We need an oil filter housing with an oil cooler built on, for a six-cylinder car engine: 100,000 a year, factory cost under 38 euros each. It bolts to one upright, flat engine face, with the filter opening at the top. From the main gallery port, in mm (up, across), the pump feed is at (92, 26.5) and the sump return at (104, -2.5). M8 bolts sit at (-82, -26), (41, -30), (-3, 34), (50, 34) and (110, 52), with one M10 at (-7, -46). Coolant comes by hoses of 14 mm bore. The customer's carriers take 385 x 215 x 110 mm per module, and mass must stay under 2.4 kg.

Oil runs at up to 6 bar and coolant at 2; proof is 10 and 3, and the two must never mix. Expect -40 to 150 °C and engine speeds to 6,500 rpm. The cooler should take 3 kW from the oil with coolant 40 degrees cooler. Neither cold, thick oil in the cooler nor a clogged filter may starve the bearings; the filter may be passed by once its pressure drop reaches somewhere from 1.2 to 2.5 bar. After a night's stand, oil pressure has to come up at once.

Garages fit standard paper cartridges, 64 to 65 mm across, 115 to 116 long, with a 31 to 32 bore. They use the usual 74 mm, 14-flat cup wrench and tighten to 25 Nm. They complain about dirty oil running down the engine when they open the filter, so fix that. We're a light-metal car parts maker. We can't seal porous castings with resin, so a leaker is scrap, and the line has nobody to shim or select parts by hand.

The designer's answer:

The pressure cases come first. At 10 bar the oil pushes on an 80 mm filter opening with 1 MPa x 5,030 mm² = 5.0 kN, so the closure is a structural part. The cooler has 6 bar of oil against 2 bar of coolant in service. Everything hangs on six bolts of an engine that shakes.

**Where the cooler goes**

The carrier's 110 mm decides the layout. The filter bowl's neck is 87 mm across and the cooler comes out 52.5 mm deep. Stacked one over the other they need 139.5 mm; side by side they fit. A cooler over the arm that reaches down to the gallery port would cover the bolts. So the bowl stands at the top of the engine face, the cooler is screwed to a pad on its side, and a ribbed arm carries the return gallery. The bowl's axis leans 12° away from the engine.

The housing is one die casting in A380. A moulded nylon one would be lighter, but it would creep under bolts and cooler screws at 150 °C. The bowl's wall is about 3.5 mm. At the neck's seal bore the hoop stress at proof is 1 x 40 / 3.5 = 11 MPa, which is low; casting and stiffness set the wall. Since we can't impregnate, I use ribs instead of lumps, pockets behind thick places, and only 0.5 mm of stock on machined faces, so that most of the dense skin stays. Two die halves and three slides form the passages, which saves drilling and serves the cost. The gallery's open end takes a standard M20 x 1.5 plug.

**Keeping oil and coolant apart**

A bundle of 6 mm tubes could match the cooler's bare wall area with about 18 tubes, but it has 36 tube ends to seal and no fins on the oil side. I choose a stack of brazed trays, joined in one furnace pass. Twelve channel plates in 0.8 mm clad 3003 sit at 3.5 mm pitch, and every second one is turned end for end. Collars round two of each plate's four ports shut those off from the gap above, so oil and coolant take alternate gaps, six each. A folded fin strip in each gap adds surface and ties the plates together. Eleven plates part oil from coolant: 11 x 72 x 61 mm = 0.048 m². For 3 kW at 40 degrees that asks for about 1,560 W/m²K, referred to the bare plate. The fins should help reach it, but a rig must show it.

A 3 mm base plate with a drawn rim carries the screw ears. Under it goes a flat 3 mm backing plate with the seal grooves. Grooves in the base plate itself would leave 1.1 mm of metal under them; here the base plate backs them up. Four separate rubber loops seal the ports on flat lands of the pad, FKM for oil and EPDM for coolant, so a leak past a seal goes outside and not into the other fluid. Five M6 screws hold the cooler. At proof the loops push with about 1.7 kN from the oil and 0.8 kN from the coolant, or 0.5 kN a screw on average. Each screw has 10 mm of thread in the aluminium. Two 6 mm pins locate the cooler in a hole and a slot.

Coolant enters and leaves through two turned aluminium nipples, pressed into the back of the pad, each with its own O-ring.

**Four valves, all preset**

Nobody can shim, so each spring's load comes from fixed lengths built into the parts.

In the feed, a rubber-faced poppet under a 5 N spring opens at about 0.2 bar and shuts when the pump stops, which keeps the bowl from emptying back through the pump overnight. In the bowl's floor, a poppet on a 12 mm bore bridges the cooler: 16 N / 113 mm² = 1.4 bar. That oil still goes through the filter.

The filter's own bypass could sit in the casting, but it would need another machined bore and a passage to the clean side. I put it in the top of the support tube inside the cartridge, where dirty and clean oil are already a few millimetres apart. Its spring gives 26 N on a cone that seals between 13 and 14.5 mm, so it opens at 1.6 to 2.0 bar and lifts 3.5 mm.

**Opening it without a mess**

A drain screw would need a second tool and could be forgotten. Instead the cartridge holds down a sprung pin in the bowl's floor, whose O-ring shuts the way to the sump. As the cap is undone the pin follows the cartridge up. The drain opens after about 2.5 mm; the cap's ring reaches the end of its bore only at 5 mm. The mechanic stops at two turns, which is 6 mm, with the ring still touching the bore's lead-in, and waits. A note moulded on the cap must tell him so; it isn't in the model yet. The ring also keeps air out at that point, so trials must show whether the bowl empties or needs a vent that opens after the drain. The same sintered retainer serves the drain pin and the cooler bypass, so one die does both. It is 0.08 mm tight in its seat, and the aluminium outgrows it by only about 0.02 mm at 150 °C.

The cap is moulded in heat-stabilised PA66-GF30, with four turns of thread. Tightening to 25 Nm gives roughly 1.5 kN with a friction of 0.2, while 6 bar lifts with 3 kN. A face seal under the flange could open, so the O-ring seals radially in the 80 mm bore and the flange is only a stop. A flat 5 mm lid would see about 0.75 x 1 x (34/5)² = 35 MPa at proof, so the top is domed. The support tube is spin welded into the cap and the cartridge snaps onto it, so all three come out together.

**Building it**

1. Stack backing plate, base plate, trays, fins and cover; braze, cool in air and leak test.
2. Into the washed housing go the feed valve, the two floor valves with their retainers, nipples, plug and pins.
3. Press the loops into the backing plate, lower the cooler over the pins and drive the screws.
4. Put the bypass spring and poppet into the tube and weld in their seat; weld the tube to the cap; add ring and cartridge.
5. Screw in the cap, leak test, and fit three O-rings in the grooves of the mounting face.

**Against the brief**

- Size: met, 348 x 195 x 99 mm in the carrier's 385 x 215 x 110 mm.
- Mass: about 2.1 kg by estimate, without the deeper ribs that vibration calls for; to be weighed with them.
- Engine face and hoses: met, with the given pattern and 14 mm nipples.
- Cartridges: met in size. One 65 mm across clears the cap's 69.6 mm bore, the 32.3 mm seal lands suit both bores, and the drain pin can sink 1.5 mm for the longer one.
- Wrench: to be tested. The 14 flats taper from 73.9 to 73.5 mm across, so a cup of exactly 74 mm goes over their whole length. If they grew to 74.4 mm at the flange, it would grip only their upper half. Tightening loads the thread less than proof pressure does.
- Filter bypass: met by the spring sums, 1.6 to 2.0 bar. The limits of 1.2 and 2.5 bar leave about 0.4 bar below and 0.5 bar above for the spring's tolerance.
- Cold oil: the cooler bypass opens at 1.4 bar; flow at -40 °C to be tested.
- Pressure after a night's stand: to be tested.
- Clean opening: to be tested. The drain opens before the cap's ring does, but it lies on the floor's engine side, which the 12° lean makes the higher one, so a puddle about 10 mm deep stays at the outer edge. I estimate 35 N to free a ring stuck after long standing. A drain spring of 1.2 mm wire would barely beat that, so it is wound from 1.4 mm wire and pushes with 69 N, about twice as much. Trials on aged rings must confirm this load, and the cartridge's end disc must bear it. The pin's tip is 3 mm across, so it presses with 69 N / 7.1 mm² = 10 MPa; a dent of 2.5 mm in hot use would open the drain while the engine runs. Paper and felt can't be counted on to bear that, so the tip, and the retainer's hole round it, must be widened before release.
- Proof pressure and no mixing: to be tested. I expect the channel plates to yield locally at 10 bar, the last one most, and hold. The cap's mould parts across its ring groove, so flash there must be watched.
- Heat, 3 kW: to be tested.
- Temperature: to be tested. Plain PA6-GF30 and plain spring steel may age or lose load at 150 °C, and common FKM stiffens below about -20 °C, 20 degrees short of the brief's -40 °C. So the oil seals are of an FKM rated for -40 °C, the plastic parts of heat-stabilised PA66-GF30 and the springs of silicon-chrome wire, all dearer. Aged at 150 °C, the cap must still hold proof pressure.
- Vibration: not met by estimate. Bowl and cooler overhang the bolts. I estimate a first mode near 290 Hz, which three firings a turn meet at 5,800 rpm, inside the range. The ribs that tie bowl and pad to the flange must be deepened until a tap test on the engine shows this mode at 390 Hz or more, a fifth above the 325 Hz of 6,500 rpm. That takes about (390 / 290)² = 1.8 times the stiffness, more if the ribs add much mass.
- Cost: not costed; parts, cycle times and scrap at 100,000 a year must be added up against the 38 euros before release. Cast passages, the shared retainer, plain fin strips and standard O-rings serve it.
- No resin sealing: even walls and thin stock help, but the scrap rate is unknown until castings are leak tested.
- No shims or selected parts: met, since the parts' own lengths set every spring.

**Where oil could still get out**

The model that follows doesn't have the deeper ribs, the wider drain tip or the note on the cap yet. They hold up release, and so do the trials of aged caps, cold seals, stuck drain rings and hot end discs: a cracked casting, brittle cap or stiff seal could spray oil over the engine, and a stuck drain would spill it at the next filter change. A dented end disc would let the oil run to the sump and starve the bearings.

design.py (build123d, millimetres) builds the pieces and their assembly, and ends with product, the parts list, where each made piece names the folder of its shop programs. Its other words: bodies: what moves as one, the first standing still; joins: how the copies of a body hold; joints: a tree, each at 0 in the pose drawn; stops: copies that meet at the end of a range; followers: pushed along until they touch; springs: their two ends; order: each copy with the way it comes from, and how far; show: about six seconds of the product at work; stands: false if it is held, hung or bolted down; mounted: what a wall, door or bench holds; comes_out: pulls right out; part_of: the larger machine; yearly: how many are made in a year; spec: the ratings, loads, sizes and flows of such a product; lead: screwed in along its way. Part 1 of 2:

FILE: design.py
"""Engine oil filter module: die-cast housing, brazed plate cooler, screw cap with cartridge.

Oil: inlet, anti-drainback valve, cross passage, cooler, bowl, cartridge, spigot, gallery, outlet.
One valve bridges the cooler and one the cartridge; a third drains the bowl to the sump as the cap is undone.
Coolant: one hose nipple, cooler, channel in the pad, the other nipple.
On the engine the mounting face is upright and the cap points up.
"""

import math
from functools import cache

from build123d import *


# Cooler, in the pad's frame: x along the core, y up, z out of the housing.
CORE_L, CORE_W, CORE_R = 139, 69, 17
PLATES, PLATE_T, PLATE_PITCH = 12, 0.8, 3.5
RIM_H, RIM_SLOPE, RIM_BEND = 7.5, 13.5, 1.2
GAP = PLATE_PITCH - PLATE_T
PORT_X, PORT_Y, PORT_D = 50, 17.5, 14  # coolant in the upper row, oil in the lower
PORTS = OIL_IN, COOLANT_IN, OIL_OUT, COOLANT_OUT = [(x, y) for x in (-PORT_X, PORT_X) for y in (-PORT_Y, PORT_Y)]
COLUMN_Y, COLUMN_W, COLUMN_RUN = 16.5, 12, 3  # the trays' ports are oblong, so that the lowest has a braze land between collars and rim
COLUMNS = [((x - COLUMN_RUN / 2, y), (x + COLUMN_RUN / 2, y)) for x in (-PORT_X, PORT_X) for y in (-COLUMN_Y, COLUMN_Y)]
COLLAR_TOP, DIMPLE_TOP, CONE_RUN = 8.5, 2, 3.5  # radii at the top, and how much wider at the foot
DIMPLE_SPREAD, DIMPLE_Y = 8, -4  # two dimples at each end tie the plates between the ports, close by the next plate's collar
DIMPLES = [(x + side * DIMPLE_SPREAD, DIMPLE_Y) for x in (-PORT_X, PORT_X) for side in (-1, 1)]
VENT_SPREAD, VENT_Y, VENT_D = 6.5, -2.5, 3  # the lowest dimples are vented through the base, between the seals
VENTS = [(x + side * VENT_SPREAD, VENT_Y) for x in (-PORT_X, PORT_X) for side in (-1, 1)]
FIN_T, FIN_PITCH, FIN_WALLS, FIN_L, FIN_STRIP = 0.3, 3.2, 20, 72, 6
FIN_W = (FIN_WALLS - 1) * FIN_PITCH + FIN_T
COVER_T, COVER_H = 1.6, 4.5
EMBOSS_D, EMBOSS_H, EMBOSS_Y, FIFTH_EMBOSS = 11, 0.7, 15.5, (-10, 13)  # the fifth: its x and diameter
BASE_T, BASE_RIM, BASE_BEND, BASE_RIGHT = 3, 6, 5, 95
BASE_OUTLINE = [(-86, 37.5, 11), (58, 37, 60), (BASE_RIGHT, 35, 10), (BASE_RIGHT, -9.5, 7), (76, -9.5, 9), (76, -24.5, 8),  # x, y, radius
                (89.5, -38, 11), (73, -54.5, 11), (60, -41, 8), (12.5, -43, 8), (-2.5, -61, 11), (-16, -49.5, 6),
                (-37, -61.5, 25), (-80, -61.5, 11), (-80, 8, 15), (-86, 17, 11)]
TAB_Y, TAB_W, TAB_H, TAB_R, TAB_SLOT = 12, 32, 28, 9, (20, 12)
SCREWS = [(81.5, 22.5), (73, -38), (-3, -44.5), (-69, -50.5), (-75, 26.5)]
PINS = [(79.5, 9), (-70, -38.5)]
SCREW_D, SCREW_L, SCREW_HOLE, TAP_DRILL, TAP_DEPTH = 6, 16, 6.6, 5, 17
BACKING_T = 3  # a flat plate under the base holds the seals in its grooves and stiffens the ears
BACKING_OUTLINE = [(-84, 35.5, 9), (92.5, 33.5, 9), (92.5, -7, 6), (73.5, -7, 11), (73.5, -25.5, 10), (86, -38, 9), (73, -51, 9),  # x, y, radius
                   (61, -39, 10), (11.5, -41, 10), (-2.5, -57.5, 9), (-15.5, -47, 8), (-37.5, -59.5, 23), (-78, -59.5, 9), (-79, 9, 15), (-84, 18, 9)]
CLAMPED = BASE_T + BACKING_T
PIN_D, PIN_L, PIN_HOLE, PIN_FIT = 6, 14, 7.5, 6.15  # they clear the base, and fit a hole and a slot in the backing plate
PIN_DEPTH, PIN_SLOT_ENDS = PIN_L - CLAMPED, [(PINS[1][0] + 0.3 * k, PINS[1][1] + 0.1 * k) for k in (-1, 1)]

# The housing's pad, in the same frame.
FEED, SUPPLY, RETURN, SUPPLY_PORT = (16, -21), (-63, 10), (-24, 12), (-52, PORT_Y)  # ends of the channels: at the bowl, the nipples and the cooler
OIL, COOLANT = (PORT_D, 19, 15.5), (10.5, 17, 13.5)  # across the cooler's port, the inside of its seal, and the pad's passage
OIL_PORT_RING = 21  # a size larger, since it lies round the cross tube's oval mouth
LAND = 5.5  # the flat wall round a passage, which its seal bears on
PASSAGES = OIL_PORT, OIL_CHANNEL, COOLANT_PORT, COOLANT_CHANNEL = [
    (OIL_IN, OIL_IN, (PORT_D, OIL_PORT_RING, OIL[2])), (FEED, OIL_OUT, OIL), (SUPPLY, SUPPLY_PORT, COOLANT), (RETURN, COOLANT_OUT, COOLANT)]
BASE_HOLES = [(PORTS, PORT_D), (SCREWS, SCREW_HOLE), (PINS, PIN_HOLE), (VENTS, VENT_D)]
BACKING_HOLES = [*[([port], size[0]) for _, port, size in PASSAGES], (SCREWS, SCREW_HOLE), (PINS[:1], PIN_FIT), (VENTS, VENT_D)]
FEED_RUN = 9  # the way into the bowl is a slot, so that no jet strikes the pleats
SCREW_BOSS, PIN_BOSS, BOSS_L, PAD_RIB, PAD_ARM = 12, 10, 12, 3, 5  # an arm carries a screw's whole pull
LEAD_HOLE, LEAD_TIP, LEAD_DEPTH = 4.7, 2.4, 7.5  # cast in each boss; its mouth centres the drill
CORD, GROOVE_W, GROOVE_DEPTH = 2.5, 3.4, 1.9  # face seals: squeezed 24%, grooves filled to 76%
RING_GRIP = 0.6  # keeps them in their grooves until the joint is shut
NIPPLE_D, NIPPLE_BORE, NIPPLE_L = 14, 10, 38  # for 14 x 22 coolant hose
NIPPLE_SEAT_D, NIPPLE_SEAT, NIPPLE_KNURL, NIPPLE_SPOT, NIPPLE_FACE, NIPPLE_LEAD = 16, 12, 7, 21, -34.5, 1  # the face is at this y of the housing
NIPPLE_RING, NIPPLE_CORD, NIPPLE_GROOVE, NIPPLE_GROOVE_Z = 13, 1.5, 13.6, (2, 4)  # squeezed 20%

# Housing, in the die's frame: x along the bowl's axis; the halves draw along z, the slides along +x, -x and -y.
STOCK, DRAFT, PAD_DRAFT, WALL, RIB = 0.5, 1.5, 1, 4, 3
WALL_ROOT, FOOT_ROOT, RIB_ROOT = 3, 2, 1.5  # radii between walls, on the flange, and at ribs; each runs over the larger ones
FAR = 180  # beyond the bowl and the pad
BOWL_R, NECK_R, RIM_X, FLOOR_X, FLARE_X = 39, 43.5, 69, -16, (28, 38)
PAD_BACK, SADDLES = -33, [(-45, FLOOR_X + 2, 20), (FLOOR_X - 1, FLARE_X[1], 26), (FLARE_X[0], RIM_X - 2, 32)]  # y at which the pad ends; from, to (x) and top of what joins it to the bowl
LOW_NOTCHES = [(-77, -58, -66.8, 13), (-11, 12, -59.5, 0), (62, 86, -50, 0)]  # behind the screw bosses: from, to (x), front (y) and depth (z)
HIGH_NOTCHES = [(-80, -59.5, -48.5, 60.8), (-64, -28, -48, 67.5), (-76, -66.5, -48, 56.5)]  # the last clears the way down to the middle bolt
BED_X = FLOOR_X + 5  # the floor runs down to the flange as a web, which ends at this x
SEAL_BORE, SEAL_BORE_L, RING_LEAD, RIM_CLEAR = 80, 13, 2.5, 45
THREAD_D, THREAD_MINOR, THREAD_PITCH, THREAD_GROOVE, NECK_DEPTH = 78.6, 75.6, 3, 1.7, 29
RELIEF, RELIEF_D = 2.5, 78.8
THREAD_TURNS = [k + 0.45 for k in range(6)]  # where each turn of the neck's groove starts, in pitches
THREAD_MILL_D, THREAD_MILL_W = 25, 1.58  # the disc that cuts the groove, and trims its feather ends
BLUNT_ENDS, BLUNT_ARC, BLUNT_R = [(-14.3, 108), (-26.7, 228)], 120, 27  # z and angle at which each trim starts
CARTRIDGE_D, CARTRIDGE_BORE, CARTRIDGE_L, CARTRIDGE_X, END_DISC, PLEATS = 64, 31, 115, -8, 4, 40
SPIGOT_D, SPIGOT_X, SPIGOT_FOOT = 32.3, 3, -11  # seals the felt of a 31 to 32 bore, and takes a cartridge 116 long
GALLERY = [(-170, 14.5, 12), (-154, 14.5, 8.5), (-151, 13, 8), (-146, 13, 6.5),  # x, radius, z of its middle
           (-128, 12, 0), (FLOOR_X + 2, 14, 0)]
GALLERY_D, GALLERY_END = 15, -148
CREST, CREST_BOSS = [(-158, 8), (-126, 4), (-50, 10), (-126, 31), (-138, 31), (-158, 24)], (-131, 0)  # rib on the gallery: x, z
BRACE, GUSSET = ((-123, -31), (-116, -8)), ((-70, -6), (-138, 10))  # from the near boss to the gallery (x, y) and to the pad (x, z)
LUG_BOSS, LUG_D, LUG_Z, LUG_W = (51, 0), 16, 52, 8
LUG_NOSE = [(56, 41), (RIM_X + STOCK, 41), (RIM_X + STOCK, 46.5), (79, 49), (79, 50.5), (56, 51)]  # x, z
CROSS_D, CROSS_OVAL, CROSS_DRAFT = 21, 1.4, 0.6  # the tube that leads the oil over the gallery to the cooler; its bore is taller than wide
TOWER_Y, TOWER_D, TOWER_TOP = 26.5, 32, 36  # holds the anti-drainback valve
SLIT, SLIT_W, SLIT_END = ((-45, -15.3), (-23.5, -15.3)), 3.5, 10.5  # lightens the wall between gallery and drain: x, z; it ends at this y
SLOTS = [((-143, -35), (-132, -35), 3.6, 2), ((-30, 9.9), (-23, 10.2), 3.3, -24.5)]  # lighten two thick places from the engine face: from, to (x, y), width and top
CHECK_Z, CHECK_SEAT_D, CHECK_SEAT_L, CHECK_PEG = 14, 24, 8, 1.5  # the peg centres the spring

# The two valves in the bowl's floor, each with z = 0 on the floor.
FLOOR_VALVE_R, RELIEF_ANGLE = 26, 45  # the drain lies toward the engine, the cooler bypass this far from the top toward the pad
FLOOR_BORE, CHAMBER_D, RETAINER_T, RETAINER_HUB, RETAINER_HOLE, RETAINER_WEB = 12, 17, 3, 2.5, 4.2, 1.5
RETAINER_D, RETAINER_LEAD = CHAMBER_D + 0.08, (0.15, 0.5)  # the steel stays tight in the hot aluminium; depth and length of its lead-in
FLOOR_SPRING, FLOOR_SPRING_L = (1, 5, 21), 13  # wire, active coils, free length: 16 N, which is 1.4 bar on the bypass
DRAIN_SPRING = (1.4, 5, 21)  # fitted to the same length: 69 N, about twice what should free the drain's ring after long standing
RELIEF_SEAT, RELIEF_END, RELIEF_POPPET_D, RELIEF_HEAD = -18, -33, 13.4, 2
DRAIN_LIFT, DRAIN_SPARE = 6, 1.5  # how far the drain pin rises, and how far a longer cartridge may sink it
DRAIN_MOUTH, DRAIN_LEAD, DRAIN_HEEL = -7, -10.8, -15  # z of the bore's mouth, of the end of its lead-in, and of the piston's underside
DRAIN_TIP_D, DRAIN_LAND_D, DRAIN_PISTON_D, DRAIN_SHANK_D = 4, 11, 11.2, 6
DRAIN_RING, DRAIN_CORD, DRAIN_GROOVE, DRAIN_GROOVE_Z = 8.5, 2, 8.8, (-13.8, -11.1)  # squeezed 19%

# Engine face, in its own frame: z = 0 on the face, the arm toward -x.
BOWL_Z, BOWL_RISE, FLANGE_T, FLANGE_BACK = 44, 12, 6, 47
FLANGE_OUTLINE = [(-221, -19, 8), (-221, -35.5, 9), (-128, -42, 3), (-122, -38, 3), (-88, -38, 3), (-84, -31, 3),  # x, y, radius
                  (5, -31, 3), (5, 64, 3), (-34, 64, 15),
                  (-62, FLANGE_BACK, 15), (-148, FLANGE_BACK, 20), (-180, 15, 15), (-180, -9.5, 5), (-203, -9.5, 8)]
HEEL_AT, HEEL_TURN, HEEL_RISE = (-22, -13), 28, 50  # a plane that bevels the casting in front of the flange
FAR_BOSS, NEAR_BOSS, MID_BOSS, STUD = (-211, -26), (-136, -46), (-88, -30), ((-196, -16.5), 8.5, 13)
BOLTS = [(FAR_BOSS, 9, 10), (NEAR_BOSS, 11, 32),  # place, hole for M8 or M10, height; a socket 21 across reaches each
         (MID_BOSS, 9, 32), ((-132, 34), 9, 12), ((-79, 34), 9, 12), ((-19, 52), 9, 12)]
BOSS_D, SHOULDER_D, SHOULDER = 17.5, 20.5, 28.5  # the near boss is wider up to a shoulder
WEB_Y, WEB_W, WEB = -39.5, 12, [(-145, -STOCK), (-118, -STOCK), (-124.5, 27), (-144, 27)]  # joins it to the arm's rib: x, z
ARM_RIB_Y, ARM_RIB = -32, [(-209, 2), (MID_BOSS[0], 2), (MID_BOSS[0], 28), (-158, 32), (-182, 18.5), (-197, 15.5), (-201, 9), (-209, 4)]  # x, z
PLUG_X, PLUG_Z, PLUG_FACE, PLUG_WASHER = -162, 20.5, 27, 1.5
PLUG_D, PLUG_PITCH, PLUG_L, PLUG_TAP = 20, 1.5, 14, 16  # for a DIN 908 M20x1.5 plug
OUTLET, OUTLET_D, OUTLET_RING = (-129, 0), 16, 21
SUMP, SUMP_D, SUMP_RING, INLET_RING = (-25, -2.5), 6.5, 12, 34  # the drain's port; all three ports lie in the one bolted face

# Cap and what it carries: z = 0 at the bowl's rim.
CAP_FLATS, CAP_AF, CAP_FLANGE_D, CAP_FLANGE_T, FLATS_TOP, CAP_TOP = 14, 74, 85, 4.5, 42, 52  # for the 74 mm, 14-flat cup wrench
CAP_CROWN = 9.5  # radius of the dome's flat middle
CAP_RECESS, CAP_DOME_T, CAP_KNUCKLE_Z = 0.6, 5, 36  # inside, the dome starts at this z
CAP_SKIRT, CAP_BORE, CAP_PLAY = 27, 69.6, 0.3
CAP_RING, CAP_CORD, CAP_GROOVE, CAP_GROOVE_W, CAP_RING_Z = 72, 3.5, 74.4, 4.7, -7.5  # stretched 3%, squeezed 19%
TUBE_TOP, TUBE_END, TUBE_FLANGE_D, TUBE_BEAD, WELD_D, WELD_BORE, TONGUE = 44.5, -64, 38, 0.6, 33, 27.6, 2  # a tongue on the tube's top ring is spin welded into the cap
WINDOWS, WINDOW_PITCH, WINDOW, WINDOW_GROOVE, BYPASS_WINDOW = 9, 9, (18, 5), 28.4, (18, 3)  # in the support tube
PASSAGE_COUNT, PASSAGE_R, PASSAGE_D = 6, 9.4, 5
BYPASS_Z, BYPASS_SEAT_D, BYPASS_SEAT_L = 36, 27, 4
MELT, SHEAR_L = 0.12, 1.5  # the tongue, and this length of the bypass seat's rim, are moulded so much fuller, and melt in their welds
LIFT, SPRING_D, SPRING_SEAT, SEAT_LEAD = 3.5, 11, 16.5, 0.3  # SPRING_SEAT: from a valve's seat to its spring's far end
BYPASS_BORE, BYPASS_MOUTH, BYPASS_POPPET_D, BYPASS_HEAD = 13, 14.5, 15.5, 2
CHECK_BORE, CHECK_MOUTH, CHECK_POPPET_D, CHECK_HEAD = 16, 16.2, 18.5, 3
FACING_BORE, FACING_T, FACING_LIP = 14.2, 1, 0.3  # the check poppet's rubber face
CHECK_SPRING, BYPASS_SPRING = (0.8, 5, 20), (1.2, 5, 20.5)  # wire, active coils, free length: they open near 0.2 and 2 bar
PRESS, KNURL_W = 0.04, 4  # check seat and nipples go tight into the housing, and a knurl behind the smooth band locks them

COOLER_Z = 61.5
COOLER = Location((0, 0, COOLER_Z), (90, 0, 0))
HOUSING = Location((4.3, 69.5, COOLER_Z - 18), (15, -6, -6))
PAD = HOUSING.inverse() * COOLER * Pos(0, 0, -BACKING_T)
FOOT = Rot(0, BOWL_RISE, 0) * Pos(0, 0, -BOWL_Z)
HEEL = Plane(FOOT * Pos(HEEL_AT) * Rot(0, 0, HEEL_TURN) * Rot(-HEEL_RISE, 0, 0))
BOWL, FRONT = Rot(0, 90, 0), Rot(90, 0, 0)
NECK, FLOOR = BOWL * Pos(0, 0, RIM_X), BOWL * Pos(0, 0, FLOOR_X + WALL)
DRAIN_BORE, RELIEF_BORE = [FLOOR * Rot(0, 0, angle) * Pos(FLOOR_VALVE_R, 0) for angle in (0, 180 + RELIEF_ANGLE)]
FLOOR_VALVES = [(DRAIN_BORE, DRAIN_MOUTH, DRAIN_HEEL - FLOOR_SPRING_L), (RELIEF_BORE, RELIEF_SEAT, RELIEF_END)]  # place, z of the chamber's floor and the bore's end
PLUG = FOOT * Location((PLUG_X, 0, PLUG_Z), (0, -90, 0))
UP, DOWN = (Align.CENTER, Align.CENTER, Align.MIN), (Align.CENTER, Align.CENTER, Align.MAX)


def pad_point(place, depth=0):
    """The housing's x and z of a point behind the pad's face."""
    point = (PAD * Pos(*place, -depth)).position
    return point.X, point.Z


CROSS_X, CROSS_Z = pad_point(OIL_IN)
TOWER = CROSS_X, TOWER_Y
INLET = tuple(Plane(FOOT).to_local_coords(Plane(FOOT).intersect(Axis((*TOWER, 0), (0, 0, 1)))))[:2]
ENGINE_PORTS = [(INLET, INLET_RING), (OUTLET, OUTLET_RING), (SUMP, SUMP_RING)]
NIPPLES = [Location((x, NIPPLE_FACE - NIPPLE_SEAT, z), (-90, 0, 0)) for x, z in map(pad_point, (SUPPLY, RETURN))]


def slope(degrees):
    return math.tan(math.radians(degrees))


def turned(*points):
    """A body of revolution about z from (radius, z) points."""
    with BuildPart() as body:
        with BuildSketch(Plane.XZ):
            Polygon(*points, align=None)
        revolve(axis=Axis.Z)
    return body.part


def heading(a, b):
    """How far, and at what angle, b lies from a."""
    return math.dist(a, b), math.degrees(math.atan2(b[1] - a[1], b[0] - a[0]))


def slot(a, b, width):
    """A round-ended outline from a to b; a circle if they are one point."""
    length, angle = heading(a, b)
    with BuildSketch() as outline:
        with Locations((Vector(a) + Vector(b)) / 2):
            if length:
                SlotCenterToCenter(length, width, rotation=angle)
            else:
                Circle(width / 2)
    return outline.sketch


def drafted(a, b, width, root, tip, draft=DRAFT, edge=0):
    """A boss, rib or core from a to b. It narrows from z = root to width at z = tip, where its edge may be rounded."""
    with BuildPart() as body:
        with BuildSketch(Plane.XY.offset(root)):
            add(slot(a, b, width + 2 * abs(tip - root) * slope(draft)))
        extrude(amount=tip - root, taper=draft)
        if edge:
            fillet(body.edges().group_by(Axis.Z)[-1 if tip > root else 0], edge)
    return body.part


def rounded_outline(corners):
    with BuildSketch() as outline:
        with BuildLine():
            FilletPolyline([c[:2] for c in corners], radius=[c[2] for c in corners], close=True)
        make_face()
    return outline.sketch


def helical(section, radius, turns):
    """Turns of the cap thread, from the bottom of the neck up; section: (radius, z) points about one turn's middle."""
    with BuildPart() as turn:
        with BuildSketch(Plane.XZ):
            Polygon(*section, align=None)
        sweep(path=Edge.make_helix(THREAD_PITCH, THREAD_PITCH, radius), is_frenet=True)
    return [Pos(0, 0, k * THREAD_PITCH - NECK_DEPTH) * turn.part for k in turns]


def tray_form(inset, height, thickness):
    """The shape that nested trays share, at a depth of inset below a tray's outside."""
    shrink = (RIM_H - inset) * slope(RIM_SLOPE) + inset / math.cos(math.radians(RIM_SLOPE))
    with BuildPart() as form:
        with BuildSketch(Plane.XY.offset(inset)):
            RectangleRounded(CORE_L - 2 * shrink, CORE_W - 2 * shrink, CORE_R - shrink)
        extrude(amount=height - inset, taper=-RIM_SLOPE)
        fillet(form.edges().group_by(Axis.Z)[0], RIM_BEND + thickness - inset)
    return form.part


def channel_faces(lift, height):
    """All that lies above the channel plate's underside (lift 0) or its top (lift PLATE_T)."""
    collars, dimples = [(a, b, COLLAR_TOP) for a, b in COLUMNS if a[1] > 0], [(place, place, DIMPLE_TOP) for place in DIMPLES]
    with BuildPart() as form:
        add(tray_form(lift, height, PLATE_T))
        for a, b, top in collars + dimples:
            add(drafted(a, b, 2 * top, lift, lift + GAP, math.degrees(math.atan2(CONE_RUN, GAP))), mode=Mode.SUBTRACT)
    return form.part


def make_channel_plate():
    """Every second plate is turned end for end, so that its collars shut the other pair of ports."""
    with BuildPart() as plate:
        add(channel_faces(0, RIM_H))
        add(channel_faces(PLATE_T, RIM_H + 1), mode=Mode.SUBTRACT)
        with BuildSketch():
            add([slot(a, b, COLUMN_W) for a, b in COLUMNS])
        extrude(amount=RIM_H, mode=Mode.SUBTRACT)
    return plate.part


def make_turbulator():
    # A plain length of offset strip fin between the collars; it ties each plate to the next
    with BuildPart() as strip:
        with BuildSketch(Plane.XZ):
            with Locations(*[(k * FIN_PITCH, 0) for k in range(-1, FIN_WALLS)]):
                Rectangle(FIN_T, GAP)
            with Locations(*[((k + 0.5) * FIN_PITCH, (-1) ** k * (GAP - FIN_T) / 2) for k in range(-1, FIN_WALLS - 1)]):
                Rectangle(FIN_PITCH + FIN_T, FIN_T)
        extrude(amount=-FIN_STRIP)
    with BuildPart() as fin:
        with Locations(*[((k % 2 * FIN_PITCH + FIN_T - FIN_W) / 2, k * FIN_STRIP - FIN_L / 2, GAP / 2) for k in range(FIN_L // FIN_STRIP)]):
            add(strip.part)
        Box(FIN_W, FIN_L, GAP, align=UP, mode=Mode.INTERSECT)
    return fin.part

def cover_faces(lift, height):
    """All that lies above the cover's underside (lift 0) or its top (lift COVER_T)."""
    corners = [(x, y, EMBOSS_D / 2) for x in (-PORT_X, PORT_X) for y in (-EMBOSS_Y, EMBOSS_Y)]
    with BuildPart() as form:
        add(tray_form(lift, height, COVER_T))
        for x, y, r in (*corners, (FIFTH_EMBOSS[0], -EMBOSS_Y, FIFTH_EMBOSS[1] / 2)):
            add(Pos(x, y) * turned((r - 4.3, lift), (r, lift), (r - 2, lift + EMBOSS_H), (r - 2.7, lift + EMBOSS_H)), mode=Mode.SUBTRACT)
    return form.part


def make_cover_plate():
    with BuildPart() as cover:
        add(cover_faces(0, COVER_H))
        add(cover_faces(COVER_T, COVER_H + 1), mode=Mode.SUBTRACT)
    return cover.part


def base_form(inset, height):
    """The base plate's outside (inset 0) or inside (inset BASE_T), with its rim drawn up to height."""
    with BuildPart() as form:
        with BuildSketch(Plane.XY.offset(inset)):
            add(rounded_outline(BASE_OUTLINE))
            offset(amount=-inset)
        extrude(amount=height - inset, dir=(0, 0, 1))
        fillet(form.edges().group_by(Axis.Z)[0], BASE_BEND - inset)
    return form.part

def make_base_plate():
    with BuildPart() as base:
        Box(3 * CORE_L, 3 * CORE_W, BASE_RIM, align=UP)
        with BuildSketch(Plane.YZ.offset(BASE_RIGHT)):  # the tab is a taller stretch of the rim
            with Locations((TAB_Y, 0)):
                RectangleRounded(TAB_W, 2 * TAB_H, TAB_R)
        extrude(amount=3 * BASE_T, both=True)
        add(base_form(0, TAB_H + 1), mode=Mode.INTERSECT)
        add(base_form(BASE_T, TAB_H + 2), mode=Mode.SUBTRACT)
        with BuildSketch(Plane.YZ.offset(BASE_RIGHT)):
            with Locations((TAB_Y, TAB_H - TAB_SLOT[1])):
                SlotOverall(*TAB_SLOT)
        extrude(amount=2 * BASE_T, both=True, mode=Mode.SUBTRACT)
        for places, d in BASE_HOLES:
            with Locations(*places):
                Hole(d / 2)
    return base.part


def groove_width(ring):
    """Across a seal groove's outer wall, which the ring lies against."""
    return ring + 2 * CORD - RING_GRIP


def seal_groove(a, b, width):
    with BuildPart() as groove:
        with BuildSketch():
            add(slot(a, b, width))
            add(slot(a, b, width - 2 * GROOVE_W), mode=Mode.SUBTRACT)
        extrude(amount=GROOVE_DEPTH, both=True)
    return groove.part


def make_backing_plate():
    with BuildPart() as plate:
        with BuildSketch():
            add(rounded_outline(BACKING_OUTLINE))
            for places, d in BACKING_HOLES:
                with Locations(*places):
                    Circle(d / 2, mode=Mode.SUBTRACT)
            add(slot(*PIN_SLOT_ENDS, PIN_FIT), mode=Mode.SUBTRACT)
        extrude(amount=BACKING_T)
        add([seal_groove(a, b, groove_width(size)) for a, b, (_, size, _) in PASSAGES], mode=Mode.SUBTRACT)
    return plate.part


def standing(*corners, top=120):
    """A block of the die, with draft along z; corners at z = 0."""
    with BuildPart() as block:
        with BuildSketch(Plane.XY.offset(-60)):
            Polygon(*corners, align=None)
            offset(amount=60 * slope(1), kind=Kind.INTERSECTION)
        extrude(amount=top + 60, dir=(0, 0, 1), taper=1)
    return block.part


def on_foot(shape, bottom=-STOCK):
    """What of a shape lies over the engine face as cast, or over a height above it."""
    return shape.split(Plane(FOOT).offset(bottom))


def pad_room():
    """The room in front of the housing, which the pad's slide fills."""
    x, y, _ = (FOOT * Pos(*NEAR_BOSS, BOLTS[1][2])).position
    beside = x + SHOULDER_D / 2 - 0.5
    return standing((x, -FAR), (FAR, -FAR), (FAR, PAD_BACK), (beside, PAD_BACK), (beside, y), (x, y))


def under_bowl():
    # Where the lower die half rises above the engine face: the bowl's bed, and the heel
    return [standing((BED_X, -FAR), (FAR, -FAR), (FAR, FAR), (BED_X, FAR), top=0),
            standing((-77, -40), (0, -40), (0, 10), (-77, 10)).split(HEEL, Keep.BOTTOM)]


def notches():
    # Blocks of the lower and the upper die half that end the pad's screw bosses, so that these are short and tapped through
    def block(left, right, y, z):
        return Pos(0, 0, z) * standing((left, y), (right, y), (right, PAD_BACK + 0.3), (left, PAD_BACK + 0.3), top=0)

    return [block(*notch) for notch in LOW_NOTCHES], [block(*notch, -z).mirror(Plane.XY) for *notch, z in HIGH_NOTCHES]


def cap_room():
    """Room for the cap's flange, beyond the rim."""
    with BuildPart() as room:
        with BuildSketch(Plane(NECK).offset(STOCK)):
            RegularPolygon(RIM_CLEAR + 0.5, 24, major_radius=False, rotation=7.5)
        extrude(amount=90, taper=-DRAFT)
    return room.part


def bolt_boss(place, d, height, edge=0):
    # A boss square to the engine face. Its right side runs along the die's draw, so its foot is oval
    lean, grow = (height + STOCK) * slope(BOWL_RISE), (height + STOCK) * slope(DRAFT)
    with BuildPart() as boss:
        with BuildSketch(Plane.XY.offset(-STOCK)):
            with Locations((lean / 2, 0)):
                Ellipse((d + lean) / 2 + grow, d / 2 + lean / 8 + grow)
        with BuildSketch(Plane.XY.offset(height)):
            Ellipse(d / 2 + 0.01, d / 2)
        loft()
        if edge:
            fillet(boss.faces().sort_by(Axis.Z)[-1].edges(), edge)
    return FOOT * Pos(place) * boss.part


def rib(outline, y, width, edge=0):
    """A rib from its outline in x and z; width thick at its top, where it may be rounded."""
    xs, zs = zip(*outline)
    with BuildPart() as body:
        with BuildSketch(Plane.XZ.offset(-y)):
            Polygon(*outline, align=None)
        extrude(amount=width, both=True)
        add(drafted((min(xs) - 1, y), (max(xs) + 1, y), width, min(zs) - 1, max(zs) + 1), mode=Mode.INTERSECT)
        if edge:
            sides = body.faces().sort_by(Axis.Y)
            fillet([e for e in sides[0].edges() + sides[-1].edges() if e.center().Z > min(zs) + 3], edge)
    return body.part


def arch(middle, r):
    """A tube's section, with legs that run down with draft."""
    side, foot = Vector(r, 0).rotate(Axis.Z, DRAFT), Vector(r + 70 * slope(DRAFT), -70)
    with BuildSketch() as section:
        with BuildLine():
            ThreePointArc(side, (0, r), (-side.X, side.Y))
            Polyline((-side.X, side.Y), (-foot.X, foot.Y), foot, side)
        make_face()
    return Pos(middle) * section.sketch


def gallery(legs):
    """The tube from the bowl's floor to the plug; with legs, it stands on the engine face."""
    with BuildPart() as tube:
        for x, r, z in GALLERY:
            with BuildSketch(Plane.YZ.offset(x)):
                add(arch((0, z), r) if legs else Pos(0, z) * Circle(r - 0.5, mode=Mode.PRIVATE))
        loft(ruled=True)
    return tube.part.split(Plane(PLUG).offset(STOCK), Keep.BOTTOM)


def blended(base, parts, radius):
    """Parts set on a base, with a radius all along their root."""
    with BuildPart() as body:
        add(base)
        add(parts)
        fillet(body.edges(Select.NEW), radius)
    return body.part


def vault(plane, middle, r, length):
    """A tube that stands on legs."""
    with BuildPart() as tube:
        with BuildSketch(plane):
            add(arch(middle, r))
        extrude(amount=length)
    return tube.part


def walls():
    # The valve tower, the cross tube from it to the pad, the gallery, the bowl's floor, and the cooler bypass's boss
    _, y, z = RELIEF_BORE.position
    cross = vault(Plane.XZ.offset(-TOWER_Y), (CROSS_X, CROSS_Z), CROSS_D / 2, TOWER_Y - PAD_BACK + 1)
    relief = vault(Plane.YZ.offset(CROSS_X), (y, z), CHAMBER_D / 2 + 3.5, FLOOR_X + 3 - CROSS_X)
    web, floor = [standing((FLOOR_X, front), (BED_X + 1, front), (BED_X + 1, back), (FLOOR_X, back), top=top)
                  for front, back, top in ((PAD_BACK - 1, BOWL_R - 1, 0), (-20, 20, 20))]
    part = on_foot(drafted(TOWER, TOWER, TOWER_D, -50, TOWER_TOP, 1, edge=7))
    for wall in (cross, gallery(legs=True), web + floor):
        part = blended(part, on_foot(wall), WALL_ROOT)
    return blended(part, on_foot(relief), (WALL_ROOT + FOOT_ROOT) / 2)


def bosses(grow=0):
    """The bolt bosses, the near one up to its shoulder and joined to the arm's rib, and the stud."""
    near = bolt_boss(NEAR_BOSS, SHOULDER_D + grow, SHOULDER, edge=1) + FOOT * rib(WEB, WEB_Y, WEB_W)
    stud = bolt_boss(*STUD, edge=2.5)  # stands clear of the plug's slide
    return [near, stud, *[bolt_boss(place, BOSS_D + grow, height, edge=1) for place, _, height in BOLTS if place != NEAR_BOSS]]


def slab(height):
    """An oversize piece of flange."""
    return FOOT * Solid.make_box(300, 200, height + STOCK, Plane((-260, -100, -STOCK)))


def flange():
    """The flange, with room over its flat top for the radii at the foot of what stands on it."""
    foot = Plane(FOOT).offset(-STOCK)
    up = Axis((0, 0, 0), foot.z_dir)
    with BuildPart() as body:
        with BuildSketch(foot):
            add(rounded_outline(FLANGE_OUTLINE))
        extrude(amount=FLANGE_T + STOCK, dir=foot.z_dir, taper=2 * DRAFT)
        fillet(body.faces().sort_by(up)[-1].edges(), 1.5)
        extrude(body.faces().sort_by(up)[-1], 2 * FOOT_ROOT, dir=(0, 0, 1))
    return body.part


def arm():
    """All that stands on the engine face. It is blended on an oversize slab, which is then trimmed to the flange."""
    mid_x, mid_y, _ = (FOOT * Pos(*MID_BOSS, BOLTS[2][2])).position
    braced_rib = blended(FOOT * rib(ARM_RIB, ARM_RIB_Y, RIB, edge=1), on_foot(drafted(*BRACE, RIB, -40, 7, edge=1), ARM_RIB[0][1]), FOOT_ROOT)
    tie = on_foot(drafted((mid_x, mid_y + 4), (CROSS_X, -21), RIB, -50, 2, edge=1))
    crest_boss = drafted(CREST_BOSS, CREST_BOSS, 11, 4, 32, edge=2)
    part, tubes = slab(FLANGE_T), walls()
    for feature, radius in ((tubes, FOOT_ROOT), (bosses(), FOOT_ROOT), (braced_rib, RIB_ROOT), (tie, RIB_ROOT), (crest_boss, FOOT_ROOT)):
        part = blended(part, feature, radius)
    with BuildPart() as body:
        add(part)
        add(slab(FLANGE_T + FOOT_ROOT + 0.5) - flange() - tubes - bosses(grow=0.4), mode=Mode.SUBTRACT)
        add([bolt_boss(NEAR_BOSS, BOSS_D, BOLTS[1][2], edge=0.5), rib(CREST, 0, RIB, edge=1)])
        for left, right, top in SADDLES:
            add(on_foot(standing((left, PAD_BACK - 2), (right, PAD_BACK - 2), (right, -18), (left, -18), top=top)))
        add(under_bowl(), mode=Mode.SUBTRACT)
    return body.part


def bowl_skin():
    with BuildPart() as skin:
        with BuildSketch():
            with BuildLine():
                FilletPolyline((FLOOR_X - 1, 0), (FLOOR_X - 1, BOWL_R - 0.5), (FLARE_X[0], BOWL_R), radius=11)
                Polyline((FLARE_X[0], BOWL_R), (FLARE_X[1], NECK_R), (RIM_X + STOCK, NECK_R), (RIM_X + STOCK, 0), (FLOOR_X - 1, 0))
            make_face()
        revolve(axis=Axis.X)
    return skin.part


def bowl():
    with BuildPart() as body:
        add(blended(bowl_skin(), drafted(LUG_BOSS, LUG_BOSS, LUG_D, BOWL_R, LUG_Z, edge=3), FOOT_ROOT))
        add(standing((FLOOR_X, -FAR), (FAR, -FAR), (FAR, FAR), (FLOOR_X, FAR)), mode=Mode.INTERSECT)
        add(rib(LUG_NOSE, 0, LUG_W))  # one plain rib
    return body.part


def pad_y(place):
    return (PAD * Pos(place)).position.Y


def pad_plan():
    # Seal lands, bosses and ribs along the slide's draw, drawn RIB_ROOT too large all round; a boss holds a hole square to the cooler
    knee = (-52, -42)
    ribs = [(SCREWS[0], PINS[0]), (PINS[0], OIL_OUT), (OIL_IN, FEED), (knee, SCREWS[2]), (OIL_IN, SUPPLY), (SUPPLY_PORT, RETURN)]
    arms = [(SCREWS[0], COOLANT_OUT), (SCREWS[1], OIL_OUT), (SCREWS[2], FEED), (SCREWS[4], SUPPLY), ((-69.5, -44), knee), (knee, OIL_IN)]
    struts = [(*ends, PAD_RIB, 0) for ends in ribs] + [(*ends, PAD_ARM, 0) for ends in arms] + [(a, b, size[2] + 2 * LAND, 0) for a, b, size in PASSAGES]
    struts += [(place, place, SCREW_BOSS, BOSS_L) for place in SCREWS] + [(place, place, PIN_BOSS, PIN_DEPTH) for place in PINS]
    with BuildSketch() as plan:
        for a, b, width, depth in struts:
            draft = (PAD_BACK - min(pad_y(a), pad_y(b))) * slope(PAD_DRAFT)
            add(slot(pad_point(a), pad_point(b, depth), width + 2 * (draft + RIB_ROOT)))
    return plan.face()


def pad():
    # The block that carries the cooler, hollowed between its ribs down to a back wall; taking the plan in rounds its corners
    plan, length = pad_plan(), 55
    with BuildPart() as body:
        extrude(Face(plan.outer_wire().offset_2d(-RIB_ROOT)).moved(FRONT * Pos(0, 0, -PAD_BACK - RIB)), length + RIB, dir=(0, -1, 0), taper=PAD_DRAFT)
        for wire in plan.inner_wires():
            mouth = Face(wire.offset_2d(RIB_ROOT + length * slope(PAD_DRAFT))).moved(FRONT * Pos(0, 0, length - PAD_BACK))
            extrude(mouth, length - RIB, dir=(0, 1, 0), taper=PAD_DRAFT, mode=Mode.SUBTRACT)
            fillet(body.faces(Select.LAST).sort_by(Axis.Y)[-1].edges(), 1)
        add((FRONT * drafted(*GUSSET, RIB, 25, 80, PAD_DRAFT)).split(Plane((GUSSET[1][0], -55, 0), z_dir=(0.36, 1, 0))))
        split(bisect_by=Plane(PAD).offset(STOCK), keep=Keep.BOTTOM)
        add(pad_room(), mode=Mode.INTERSECT)
        for room in (*notches(), cap_room()):
            add(room, mode=Mode.SUBTRACT)
    return body.part


@cache
def housing_body():
    """The casting's outside, with stock on the faces that are machined."""
    with BuildPart() as body:
        add([arm(), bowl(), pad()])
    return body.part


def pad_core(a, b, end, d, draft=PAD_DRAFT):
    """A passage from the cooler's face, where it is d wide, back to y = end."""
    face = max(pad_y(a), pad_y(b))
    return FRONT * drafted(pad_point(a), pad_point(b), d - 2 * (end - face) * slope(draft), 15 - face, -end, draft)


def lead_hole(place):
    """An oblique cone, which draws along the slide and stays inside the drill."""
    with BuildPart() as core:
        for depth, d, drift in ((-1.5, LEAD_HOLE, 0), (LEAD_DEPTH, LEAD_TIP, 0.4 * LEAD_DEPTH)):
            with BuildSketch(Plane.XZ.offset(-pad_y(place) - depth)):
                with Locations(pad_point(place, drift)):
                    Circle(d / 2)
        loft()
    return core.part


def pocket(xs, ys, top, roof):
    """A core that lightens the casting from below, up to z = top or to the shapes in roof."""
    with BuildPart() as core:
        with BuildSketch(Plane.XY.offset(-45)):
            with Locations((sum(xs) / 2, sum(ys) / 2)):
                RectangleRounded(xs[1] - xs[0], ys[1] - ys[0], 4)
        extrude(amount=top + 45, taper=DRAFT)
        add(roof, mode=Mode.SUBTRACT)
    return core.solids().sort_by(Axis.Z)[0]


def drain_cone(z):
    """Radius and z of a point on the 30 degree lead-in of the drain's bore."""
    return FLOOR_BORE / 2 + (z - DRAIN_LEAD) * slope(30), z

@cache
def housing_cores():
    # What each part of the die hollows out of the casting
    bore, minor, r = SEAL_BORE / 2 - STOCK, THREAD_MINOR / 2 - STOCK, CHECK_SEAT_D / 2
    cross = pad_core(OIL_IN, (-PORT_X, -PORT_Y - CROSS_OVAL), TOWER_Y - 6, OIL[2], CROSS_DRAFT)
    with BuildPart() as inside:
        with BuildSketch():
            with BuildLine():
                step, rim = RIM_X - NECK_DEPTH + STOCK, RIM_X + STOCK
                FilletPolyline((FLOOR_X + WALL, 0), (FLOOR_X + WALL, BOWL_R - WALL - 0.2), (step, BOWL_R - WALL + 0.8), radius=4)
                Polyline((step, BOWL_R - WALL + 0.8), (step, minor - 0.2), (rim - SEAL_BORE_L, minor + 0.2), (rim - SEAL_BORE_L, bore - 0.1), (rim, bore + 0.2),
                         (rim, 0), (FLOOR_X + WALL, 0))
            make_face()
        revolve(axis=Axis.X)
        add(BOWL * drafted((0, 0), (0, 0), SPIGOT_D + 0.8, FLOOR_X, SPIGOT_X, 2, edge=2.5), mode=Mode.SUBTRACT)
        add(BOWL * turned((0, GALLERY_END), (GALLERY_D / 2, GALLERY_END), (10.7, FLOOR_X), (12, SPIGOT_X), (0, SPIGOT_X)))
        wide, narrow, end = CHAMBER_D / 2 - STOCK, FLOOR_BORE / 2 - STOCK, DRAIN_HEEL - FLOOR_SPRING_L + STOCK
        add(RELIEF_BORE * turned((0, 3), (wide, 3), (wide - 0.5, RELIEF_SEAT + STOCK), (narrow, RELIEF_SEAT + STOCK), (narrow - 0.3, RELIEF_END + 4), (0, RELIEF_END + 4)) - cross)
        add(DRAIN_BORE * turned((0, 3), (wide + 0.3, 3), drain_cone(DRAIN_MOUTH - STOCK), drain_cone(DRAIN_LEAD - 0.7), (narrow - 0.3, end), (0, end)))
    with BuildPart() as mouth:  # an oblique cone, so that it draws along x and stays inside the plug's tap drill
        with BuildSketch(Plane(PLUG).offset(STOCK)):
            Circle(PLUG_D / 2 - 1.2)
        with BuildSketch(Plane(PLUG).offset(-PLUG_L - 1)):
            with Locations((2, 0)):
                Circle(PLUG_D / 2 - 3.3)
        loft()

    seat, top = CHECK_Z - CHECK_SEAT_L - 2, CHECK_Z + SPRING_SEAT
    valve = Pos(TOWER) * turned((0, -45), (r + 1.7, -45), (r + 0.8, seat - 1.5), (r - 0.3, seat), (r - 0.5, CHECK_Z - STOCK), (r - 1, CHECK_Z - STOCK),
                                (r - 1.4, top), (SPRING_D / 2 - 1.1, top), (SPRING_D / 2 - 1.3, top - CHECK_PEG), (0, top - CHECK_PEG))
    outlet, sump = (FOOT * Pos(OUTLET)).position.X, tuple((FOOT * Pos(SUMP)).position)[:2]
    straight = BOWL * turned((0, GALLERY[-2][0]), *[(r - 0.5, x) for x, r, _ in GALLERY[-2:]], (0, GALLERY[-1][0]))
    relief, drain = [place * Solid.make_cylinder(CHAMBER_D / 2 + 2.8, WALL - RELIEF_END - 1, Plane.YX) for place in (RELIEF_BORE, DRAIN_BORE)]
    inlet_land = drafted(TOWER, TOWER, groove_width(INLET_RING) + 4, 0, -45)
    slit = FRONT * drafted(*SLIT, SLIT_W, -PAD_BACK + WALL, -SLIT_END, PAD_DRAFT)
    lower = [valve, drafted((outlet, 0), (outlet, 0), OUTLET_D - 2, -25, -1, 3) - inside.part,
             drafted(sump, sump, SUMP_D - 0.6, -45, -FLOOR_VALVE_R - 2, 2) - inside.part,
             pocket((outlet + 15, sump[0] - 10.5), (-10.5, 11.5), -10, [straight, inlet_land]) - slit, pocket((-164, outlet - 15), (-11.5, 11.5), -2.5, gallery(legs=False)),
             pocket((CROSS_X - 8.5, FLOOR_X + 0.5), (PAD_BACK + 1, -12.2), 11.5, relief) - slit, pocket((CROSS_X - 8, FLOOR_X), (PAD_BACK - 7, -20), -12, relief) - slit,
             pocket((sump[0] + 10.5, BED_X + 5), (-17, 12), -34, [drain, bowl_skin()]),
             *[drafted(a, b, width, -45, z, 1) for a, b, width, z in SLOTS]]
    for place, size in ENGINE_PORTS:  # the ring grooves are cast undersize
        middle = (groove_width(size) - GROOVE_W) / 2
        lower += [FOOT * Pos(place) * turned((middle - 1.4, -1), (middle + 1.4, -1), (middle + 0.7, GROOVE_DEPTH - STOCK), (middle - 0.7, GROOVE_DEPTH - STOCK))]
    lower += [bolt_boss(place, hole - 1.2, height - 1.5) for place, hole, height in BOLTS]
    upper = [drafted(LUG_BOSS, LUG_BOSS, LUG_D - 2 * WALL, LUG_Z, NECK_R + 0.5, 3), drafted(CREST_BOSS, CREST_BOSS, 4, 32, 15, 2)]

    oil, coolant, back = OIL[2], COOLANT[2], PAD_BACK - WALL - 1
    seats = [place * turned((0, -2.5), (NIPPLE_SEAT_D / 2 + 3, -2.5), (NIPPLE_SEAT_D / 2 + 3.5, 20), (0, 20)) for place in NIPPLES]
    feed_end = Vector(FEED) + (Vector(OIL_OUT) - Vector(FEED)).normalized() * FEED_RUN
    front = [slit, *map(lead_hole, SCREWS + PINS), cross - valve,
             pad_core(FEED, OIL_OUT, PAD_BACK - RIB, oil) - bowl_skin(), pad_core(FEED, tuple(feed_end)[:2], -25, oil - 0.6) - inside.part]
    for a, b, _ in PASSAGES[2:]:
        front += [pad_core(a, b, back, coolant) - seats, pad_core(a, a, back, coolant - 0.3)]
    return {"lower": lower, "upper": upper, "pad": front, "bowl": [inside.part], "plug": [mouth.part]}


def drilled(place, d, depth, point=140):
    """A hole down from z = 0, with the drill's point."""
    return Pos(place) * turned((0, 2), (d / 2, 2), (d / 2, -depth), (0, -depth - d / 2 / slope(point / 2)))


def make_casting():
    with BuildPart() as casting:
        add(housing_body())
        for cores in housing_cores().values():
            for core in cores:
                add(core, mode=Mode.SUBTRACT)
    return casting.part


def make_housing():
    bore, major, minor, relief = SEAL_BORE / 2, THREAD_D / 2, THREAD_MINOR / 2, RELIEF - NECK_DEPTH
    with BuildPart() as housing:
        add(make_casting())

        # engine face and valve seat
        split(bisect_by=Plane(FOOT))
        add([FOOT * Pos(0, 0, height) * drilled(place, hole, height + 1) for place, hole, height in BOLTS], mode=Mode.SUBTRACT)
        add([FOOT * seal_groove(place, place, groove_width(size)) for place, size in ENGINE_PORTS], mode=Mode.SUBTRACT)
        with Locations((*TOWER, CHECK_Z)):
            Cylinder(CHECK_SEAT_D / 2, 2 * CHECK_SEAT_L, align=DOWN, mode=Mode.SUBTRACT)

        # cooler pad and nipple seats
        split(bisect_by=Plane(PAD), keep=Keep.BOTTOM)
        for places, d, depth, point in ((SCREWS, SCREW_D, TAP_DEPTH, 180), (SCREWS, TAP_DRILL, TAP_DEPTH + 2, 140), (PINS, PIN_D, PIN_DEPTH + 0.5, 140)):
            add([PAD * drilled(place, d, depth, point) for place in places], mode=Mode.SUBTRACT)
        r, spot = NIPPLE_SEAT_D / 2, NIPPLE_SPOT / 2
        seat = turned((0, 0), (r, 0), (r, NIPPLE_SEAT - NIPPLE_LEAD), (r + NIPPLE_LEAD * slope(30), NIPPLE_SEAT), (spot, NIPPLE_SEAT), (spot, NIPPLE_SEAT + 2), (0, NIPPLE_SEAT + 2))
        add([place * seat for place in NIPPLES], mode=Mode.SUBTRACT)

        # plug
        for d, depth, point in ((PLUG_FACE, 0, 180), (PLUG_D, PLUG_TAP, 180), (PLUG_D - PLUG_PITCH, PLUG_TAP + 2 * PLUG_PITCH, 140)):
            add(PLUG * drilled((0, 0), d, depth, point), mode=Mode.SUBTRACT)

        # neck and spigot
        add(NECK * turned((0, 2), (RIM_CLEAR, 2), (RIM_CLEAR, 0), (bore + RING_LEAD * slope(30), 0), (bore, -RING_LEAD), (bore, -SEAL_BORE_L), (minor, -SEAL_BORE_L),
                          (minor, relief), (RELIEF_D / 2, relief), (RELIEF_D / 2, -NECK_DEPTH), (0, -NECK_DEPTH)), mode=Mode.SUBTRACT)
        half = THREAD_GROOVE / 2
        for turn in helical([(minor - 1, -half), (major, -half), (major, half), (minor - 1, half)], major, THREAD_TURNS):
            add(NECK * turn, mode=Mode.SUBTRACT)
        for z, angle in BLUNT_ENDS:
            with BuildSketch(Plane(NECK).offset(z)):
                SlotArc(Edge.make_circle(BLUNT_R, start_angle=angle, end_angle=angle + BLUNT_ARC), THREAD_MILL_D)
            extrude(amount=THREAD_MILL_W, dir=Plane(NECK).z_dir, mode=Mode.SUBTRACT)
        r = SPIGOT_D / 2
        add(BOWL * turned((r, SPIGOT_FOOT), (r + 5, SPIGOT_FOOT), (r + 5, SPIGOT_X + 1), (r, SPIGOT_X + 1)), mode=Mode.SUBTRACT)

        # valve chambers and bores in the bowl's floor
        for place, chamber, end in FLOOR_VALVES:
            for d, z in ((CHAMBER_D, chamber), (FLOOR_BORE, end)):
                add(place * Pos(0, 0, 3) * drilled((0, 0), d, 3 - z, 180), mode=Mode.SUBTRACT)
    return housing.part


def ring(outside, inside, height):
    with BuildPart() as body:
        Cylinder(outside / 2, height, align=UP)
        Hole(inside / 2)
    return body.part


def ring_groove(d, low, high):
    return Pos(0, 0, low) * ring(2 * d, d, high - low)


def weld_tongue(grow=0, height=TONGUE):
    # A wedge with 15 degree flanks
    middle, foot, tip = (WELD_D + WELD_BORE) / 4, 1.1 + grow, 1.1 + grow - height * slope(15)
    return turned((middle - foot, TUBE_TOP), (middle + foot, TUBE_TOP), (middle + tip, TUBE_TOP + height), (middle - tip, TUBE_TOP + height))


def cap_inside():
    # What the cap's core forms: the bore and the dome, less the weld collar
    r, top = CAP_BORE / 2, CAP_TOP - CAP_DOME_T
    with BuildPart() as room:
        with BuildSketch(Plane.XZ):
            with BuildLine():
                dome = EllipticalCenterArc((CAP_CROWN, CAP_KNUCKLE_Z), r - 1 - CAP_CROWN, top - CAP_KNUCKLE_Z, start_angle=0, arc_size=90)
                Polyline(dome @ 1, (0, top), (0, -CAP_SKIRT), (r, -CAP_SKIRT), dome @ 0)
            make_face()
        revolve(axis=Axis.Z)
        add(turned((WELD_BORE / 2 - 1.3, top), (WELD_BORE / 2 - 1, TUBE_TOP), (WELD_D / 2 + 1, TUBE_TOP), (WELD_D / 2 + 1.3, top)), mode=Mode.SUBTRACT)
        add(weld_tongue(height=TONGUE + 0.3))
    return room.part


def cap_outside():
    land, root, crest = SEAL_BORE / 2 - CAP_PLAY, THREAD_MINOR / 2 - CAP_PLAY, THREAD_D / 2 - CAP_PLAY
    groove = CAP_RING_Z + CAP_GROOVE_W / 2, CAP_RING_Z - CAP_GROOVE_W / 2
    dome, shoulder = CAP_AF / 2 - 0.7, 0.5 - SEAL_BORE_L
    with BuildPart() as cap:
        add(turned((0, -CAP_SKIRT), (root - 0.5, -CAP_SKIRT), (root, 0.8 - CAP_SKIRT), (root, shoulder), (land, shoulder + 0.1), (land, groove[1]),
                   (CAP_GROOVE / 2, groove[1]), (CAP_GROOVE / 2, groove[0]), (land, groove[0]), (land, 0), (0, 0)))
        # the ridge lies against the outer flank of the neck's groove, as the cap is drawn tight
        flank = THREAD_GROOVE / 2 - 0.03
        for turn in helical([(root - 0.5, flank - 1.6), (crest, flank - 1.25), (crest, flank - 0.04), (root - 0.5, flank)], crest, THREAD_TURNS[1:-1]):
            add(turn)
        with BuildSketch():
            Circle(CAP_FLANGE_D / 2)
        extrude(amount=CAP_FLANGE_T, taper=2)
        fillet(cap.edges().group_by(Axis.Z)[-1], 1.5)
        with BuildSketch(Plane.XY.offset(CAP_FLANGE_T)):
            RegularPolygon(CAP_AF / 2 - 0.05, CAP_FLATS, major_radius=False, rotation=6)  # the cup goes over the flats' whole length
        extrude(amount=FLATS_TOP - CAP_FLANGE_T, taper=0.3)
        with BuildSketch(Plane.XZ):
            with BuildLine():
                EllipticalCenterArc((CAP_CROWN, FLATS_TOP), dome - CAP_CROWN, CAP_TOP - FLATS_TOP, start_angle=0, arc_size=90)
                FilletPolyline((CAP_CROWN, CAP_TOP), (CAP_CROWN - 1.2, CAP_TOP - CAP_RECESS), (3.7, CAP_TOP - CAP_RECESS), (2.5, CAP_TOP), radius=4)
                Polyline((2.5, CAP_TOP), (0, CAP_TOP), (0, FLATS_TOP), (dome, FLATS_TOP))
            make_face()
        revolve(axis=Axis.Z)
    return cap.part


def make_cap():
    with BuildPart() as cap:
        add(cap_outside())
        add(cap_inside(), mode=Mode.SUBTRACT)
    return cap.part


def tube_cores():
    # The valve chamber with its passages, and the long bore
    web, seat_top = BYPASS_Z - SPRING_SEAT, BYPASS_Z + BYPASS_SEAT_L
    with BuildPart() as chamber:
        add(turned((0, TUBE_TOP), (WELD_BORE / 2, TUBE_TOP), (BYPASS_SEAT_D / 2, seat_top), (BYPASS_SEAT_D / 2, BYPASS_Z), (12.3, BYPASS_Z), (12.1, web + 1),
                   (SPRING_D / 2 + 0.5, web + 1), (SPRING_D / 2 + 0.3, web), (0, web)))
        with PolarLocations(PASSAGE_R, PASSAGE_COUNT):
            add(drafted((0, 0), (0, 0), PASSAGE_D, web + 1, web - 2))
    return chamber.part, drafted((0, 0), (0, 0), 24, TUBE_END, web - 2, 0.6)


def tube_outside():
    # The cartridge's end disc snaps over a bead and seals on the land under the flange. A groove leads the oil round to each pair of windows
    land, body, top = SPIGOT_D / 2, CARTRIDGE_BORE / 2 - 0.2, CARTRIDGE_X + CARTRIDGE_L - RIM_X
    bead, disc, seat_top = land + TUBE_BEAD, top - END_DISC, BYPASS_Z + BYPASS_SEAT_L
    with BuildPart() as tube:
        add(turned((0, TUBE_END), (body - 0.6, TUBE_END), (body, TUBE_END + 2), (body, disc - 7), (bead, disc - 1.4), (bead, disc - 0.7), (land, disc - 0.2), (land, top),
                   (TUBE_FLANGE_D / 2, top), (TUBE_FLANGE_D / 2, seat_top), (WELD_D / 2, seat_top), (WELD_D / 2, TUBE_TOP), (0, TUBE_TOP)))
        with Locations(*[(0, 0, TUBE_END + 4 + k * WINDOW_PITCH) for k in range(WINDOWS)]):
            Box(TUBE_FLANGE_D, *WINDOW, align=UP, mode=Mode.SUBTRACT)
            add(ring(TUBE_FLANGE_D, WINDOW_GROOVE, WINDOW[1]), mode=Mode.SUBTRACT)
        with Locations((0, 0, seat_top)):
            Box(TUBE_FLANGE_D, *BYPASS_WINDOW, align=UP, mode=Mode.SUBTRACT)
    return tube.part


def make_support_tube():
    with BuildPart() as tube:
        add([tube_outside(), weld_tongue()])
        add(tube_cores(), mode=Mode.SUBTRACT)
    return tube.part


def valve_seat(d, length, bore, mouth):
    # A ring of diameter d, whose bore opens at 45 degrees to the diameter mouth at z = 0
    r, outside = bore / 2, d / 2
    return turned((r, -length), (outside, -length), (outside, -SEAT_LEAD), (outside - SEAT_LEAD, 0), (mouth / 2, 0), (r, r - mouth / 2))


def make_bypass_seat():
    return valve_seat(BYPASS_SEAT_D, BYPASS_SEAT_L, BYPASS_BORE, BYPASS_MOUTH)


def make_check_seat():
    # The knurl at its outer end is drawn plain
    return valve_seat(CHECK_SEAT_D + PRESS, CHECK_SEAT_L, CHECK_BORE, CHECK_MOUTH)


def poppet(bore, spring_seat, *head):
    # One cross of fins runs in the seat's bore; the other centres the spring and ends the lift
    with BuildPart() as body:
        add(turned(*head))
        with PolarLocations(0, 2, angular_range=180):
            add(drafted((1 - bore / 2, 0), (bore / 2 - 1, 0), 1.3, head[0][1], -9, 0.6))
            add(drafted((-3.1, 0), (3.1, 0), 1.3, head[-1][1], spring_seat - LIFT, 0.6))
    return body.part
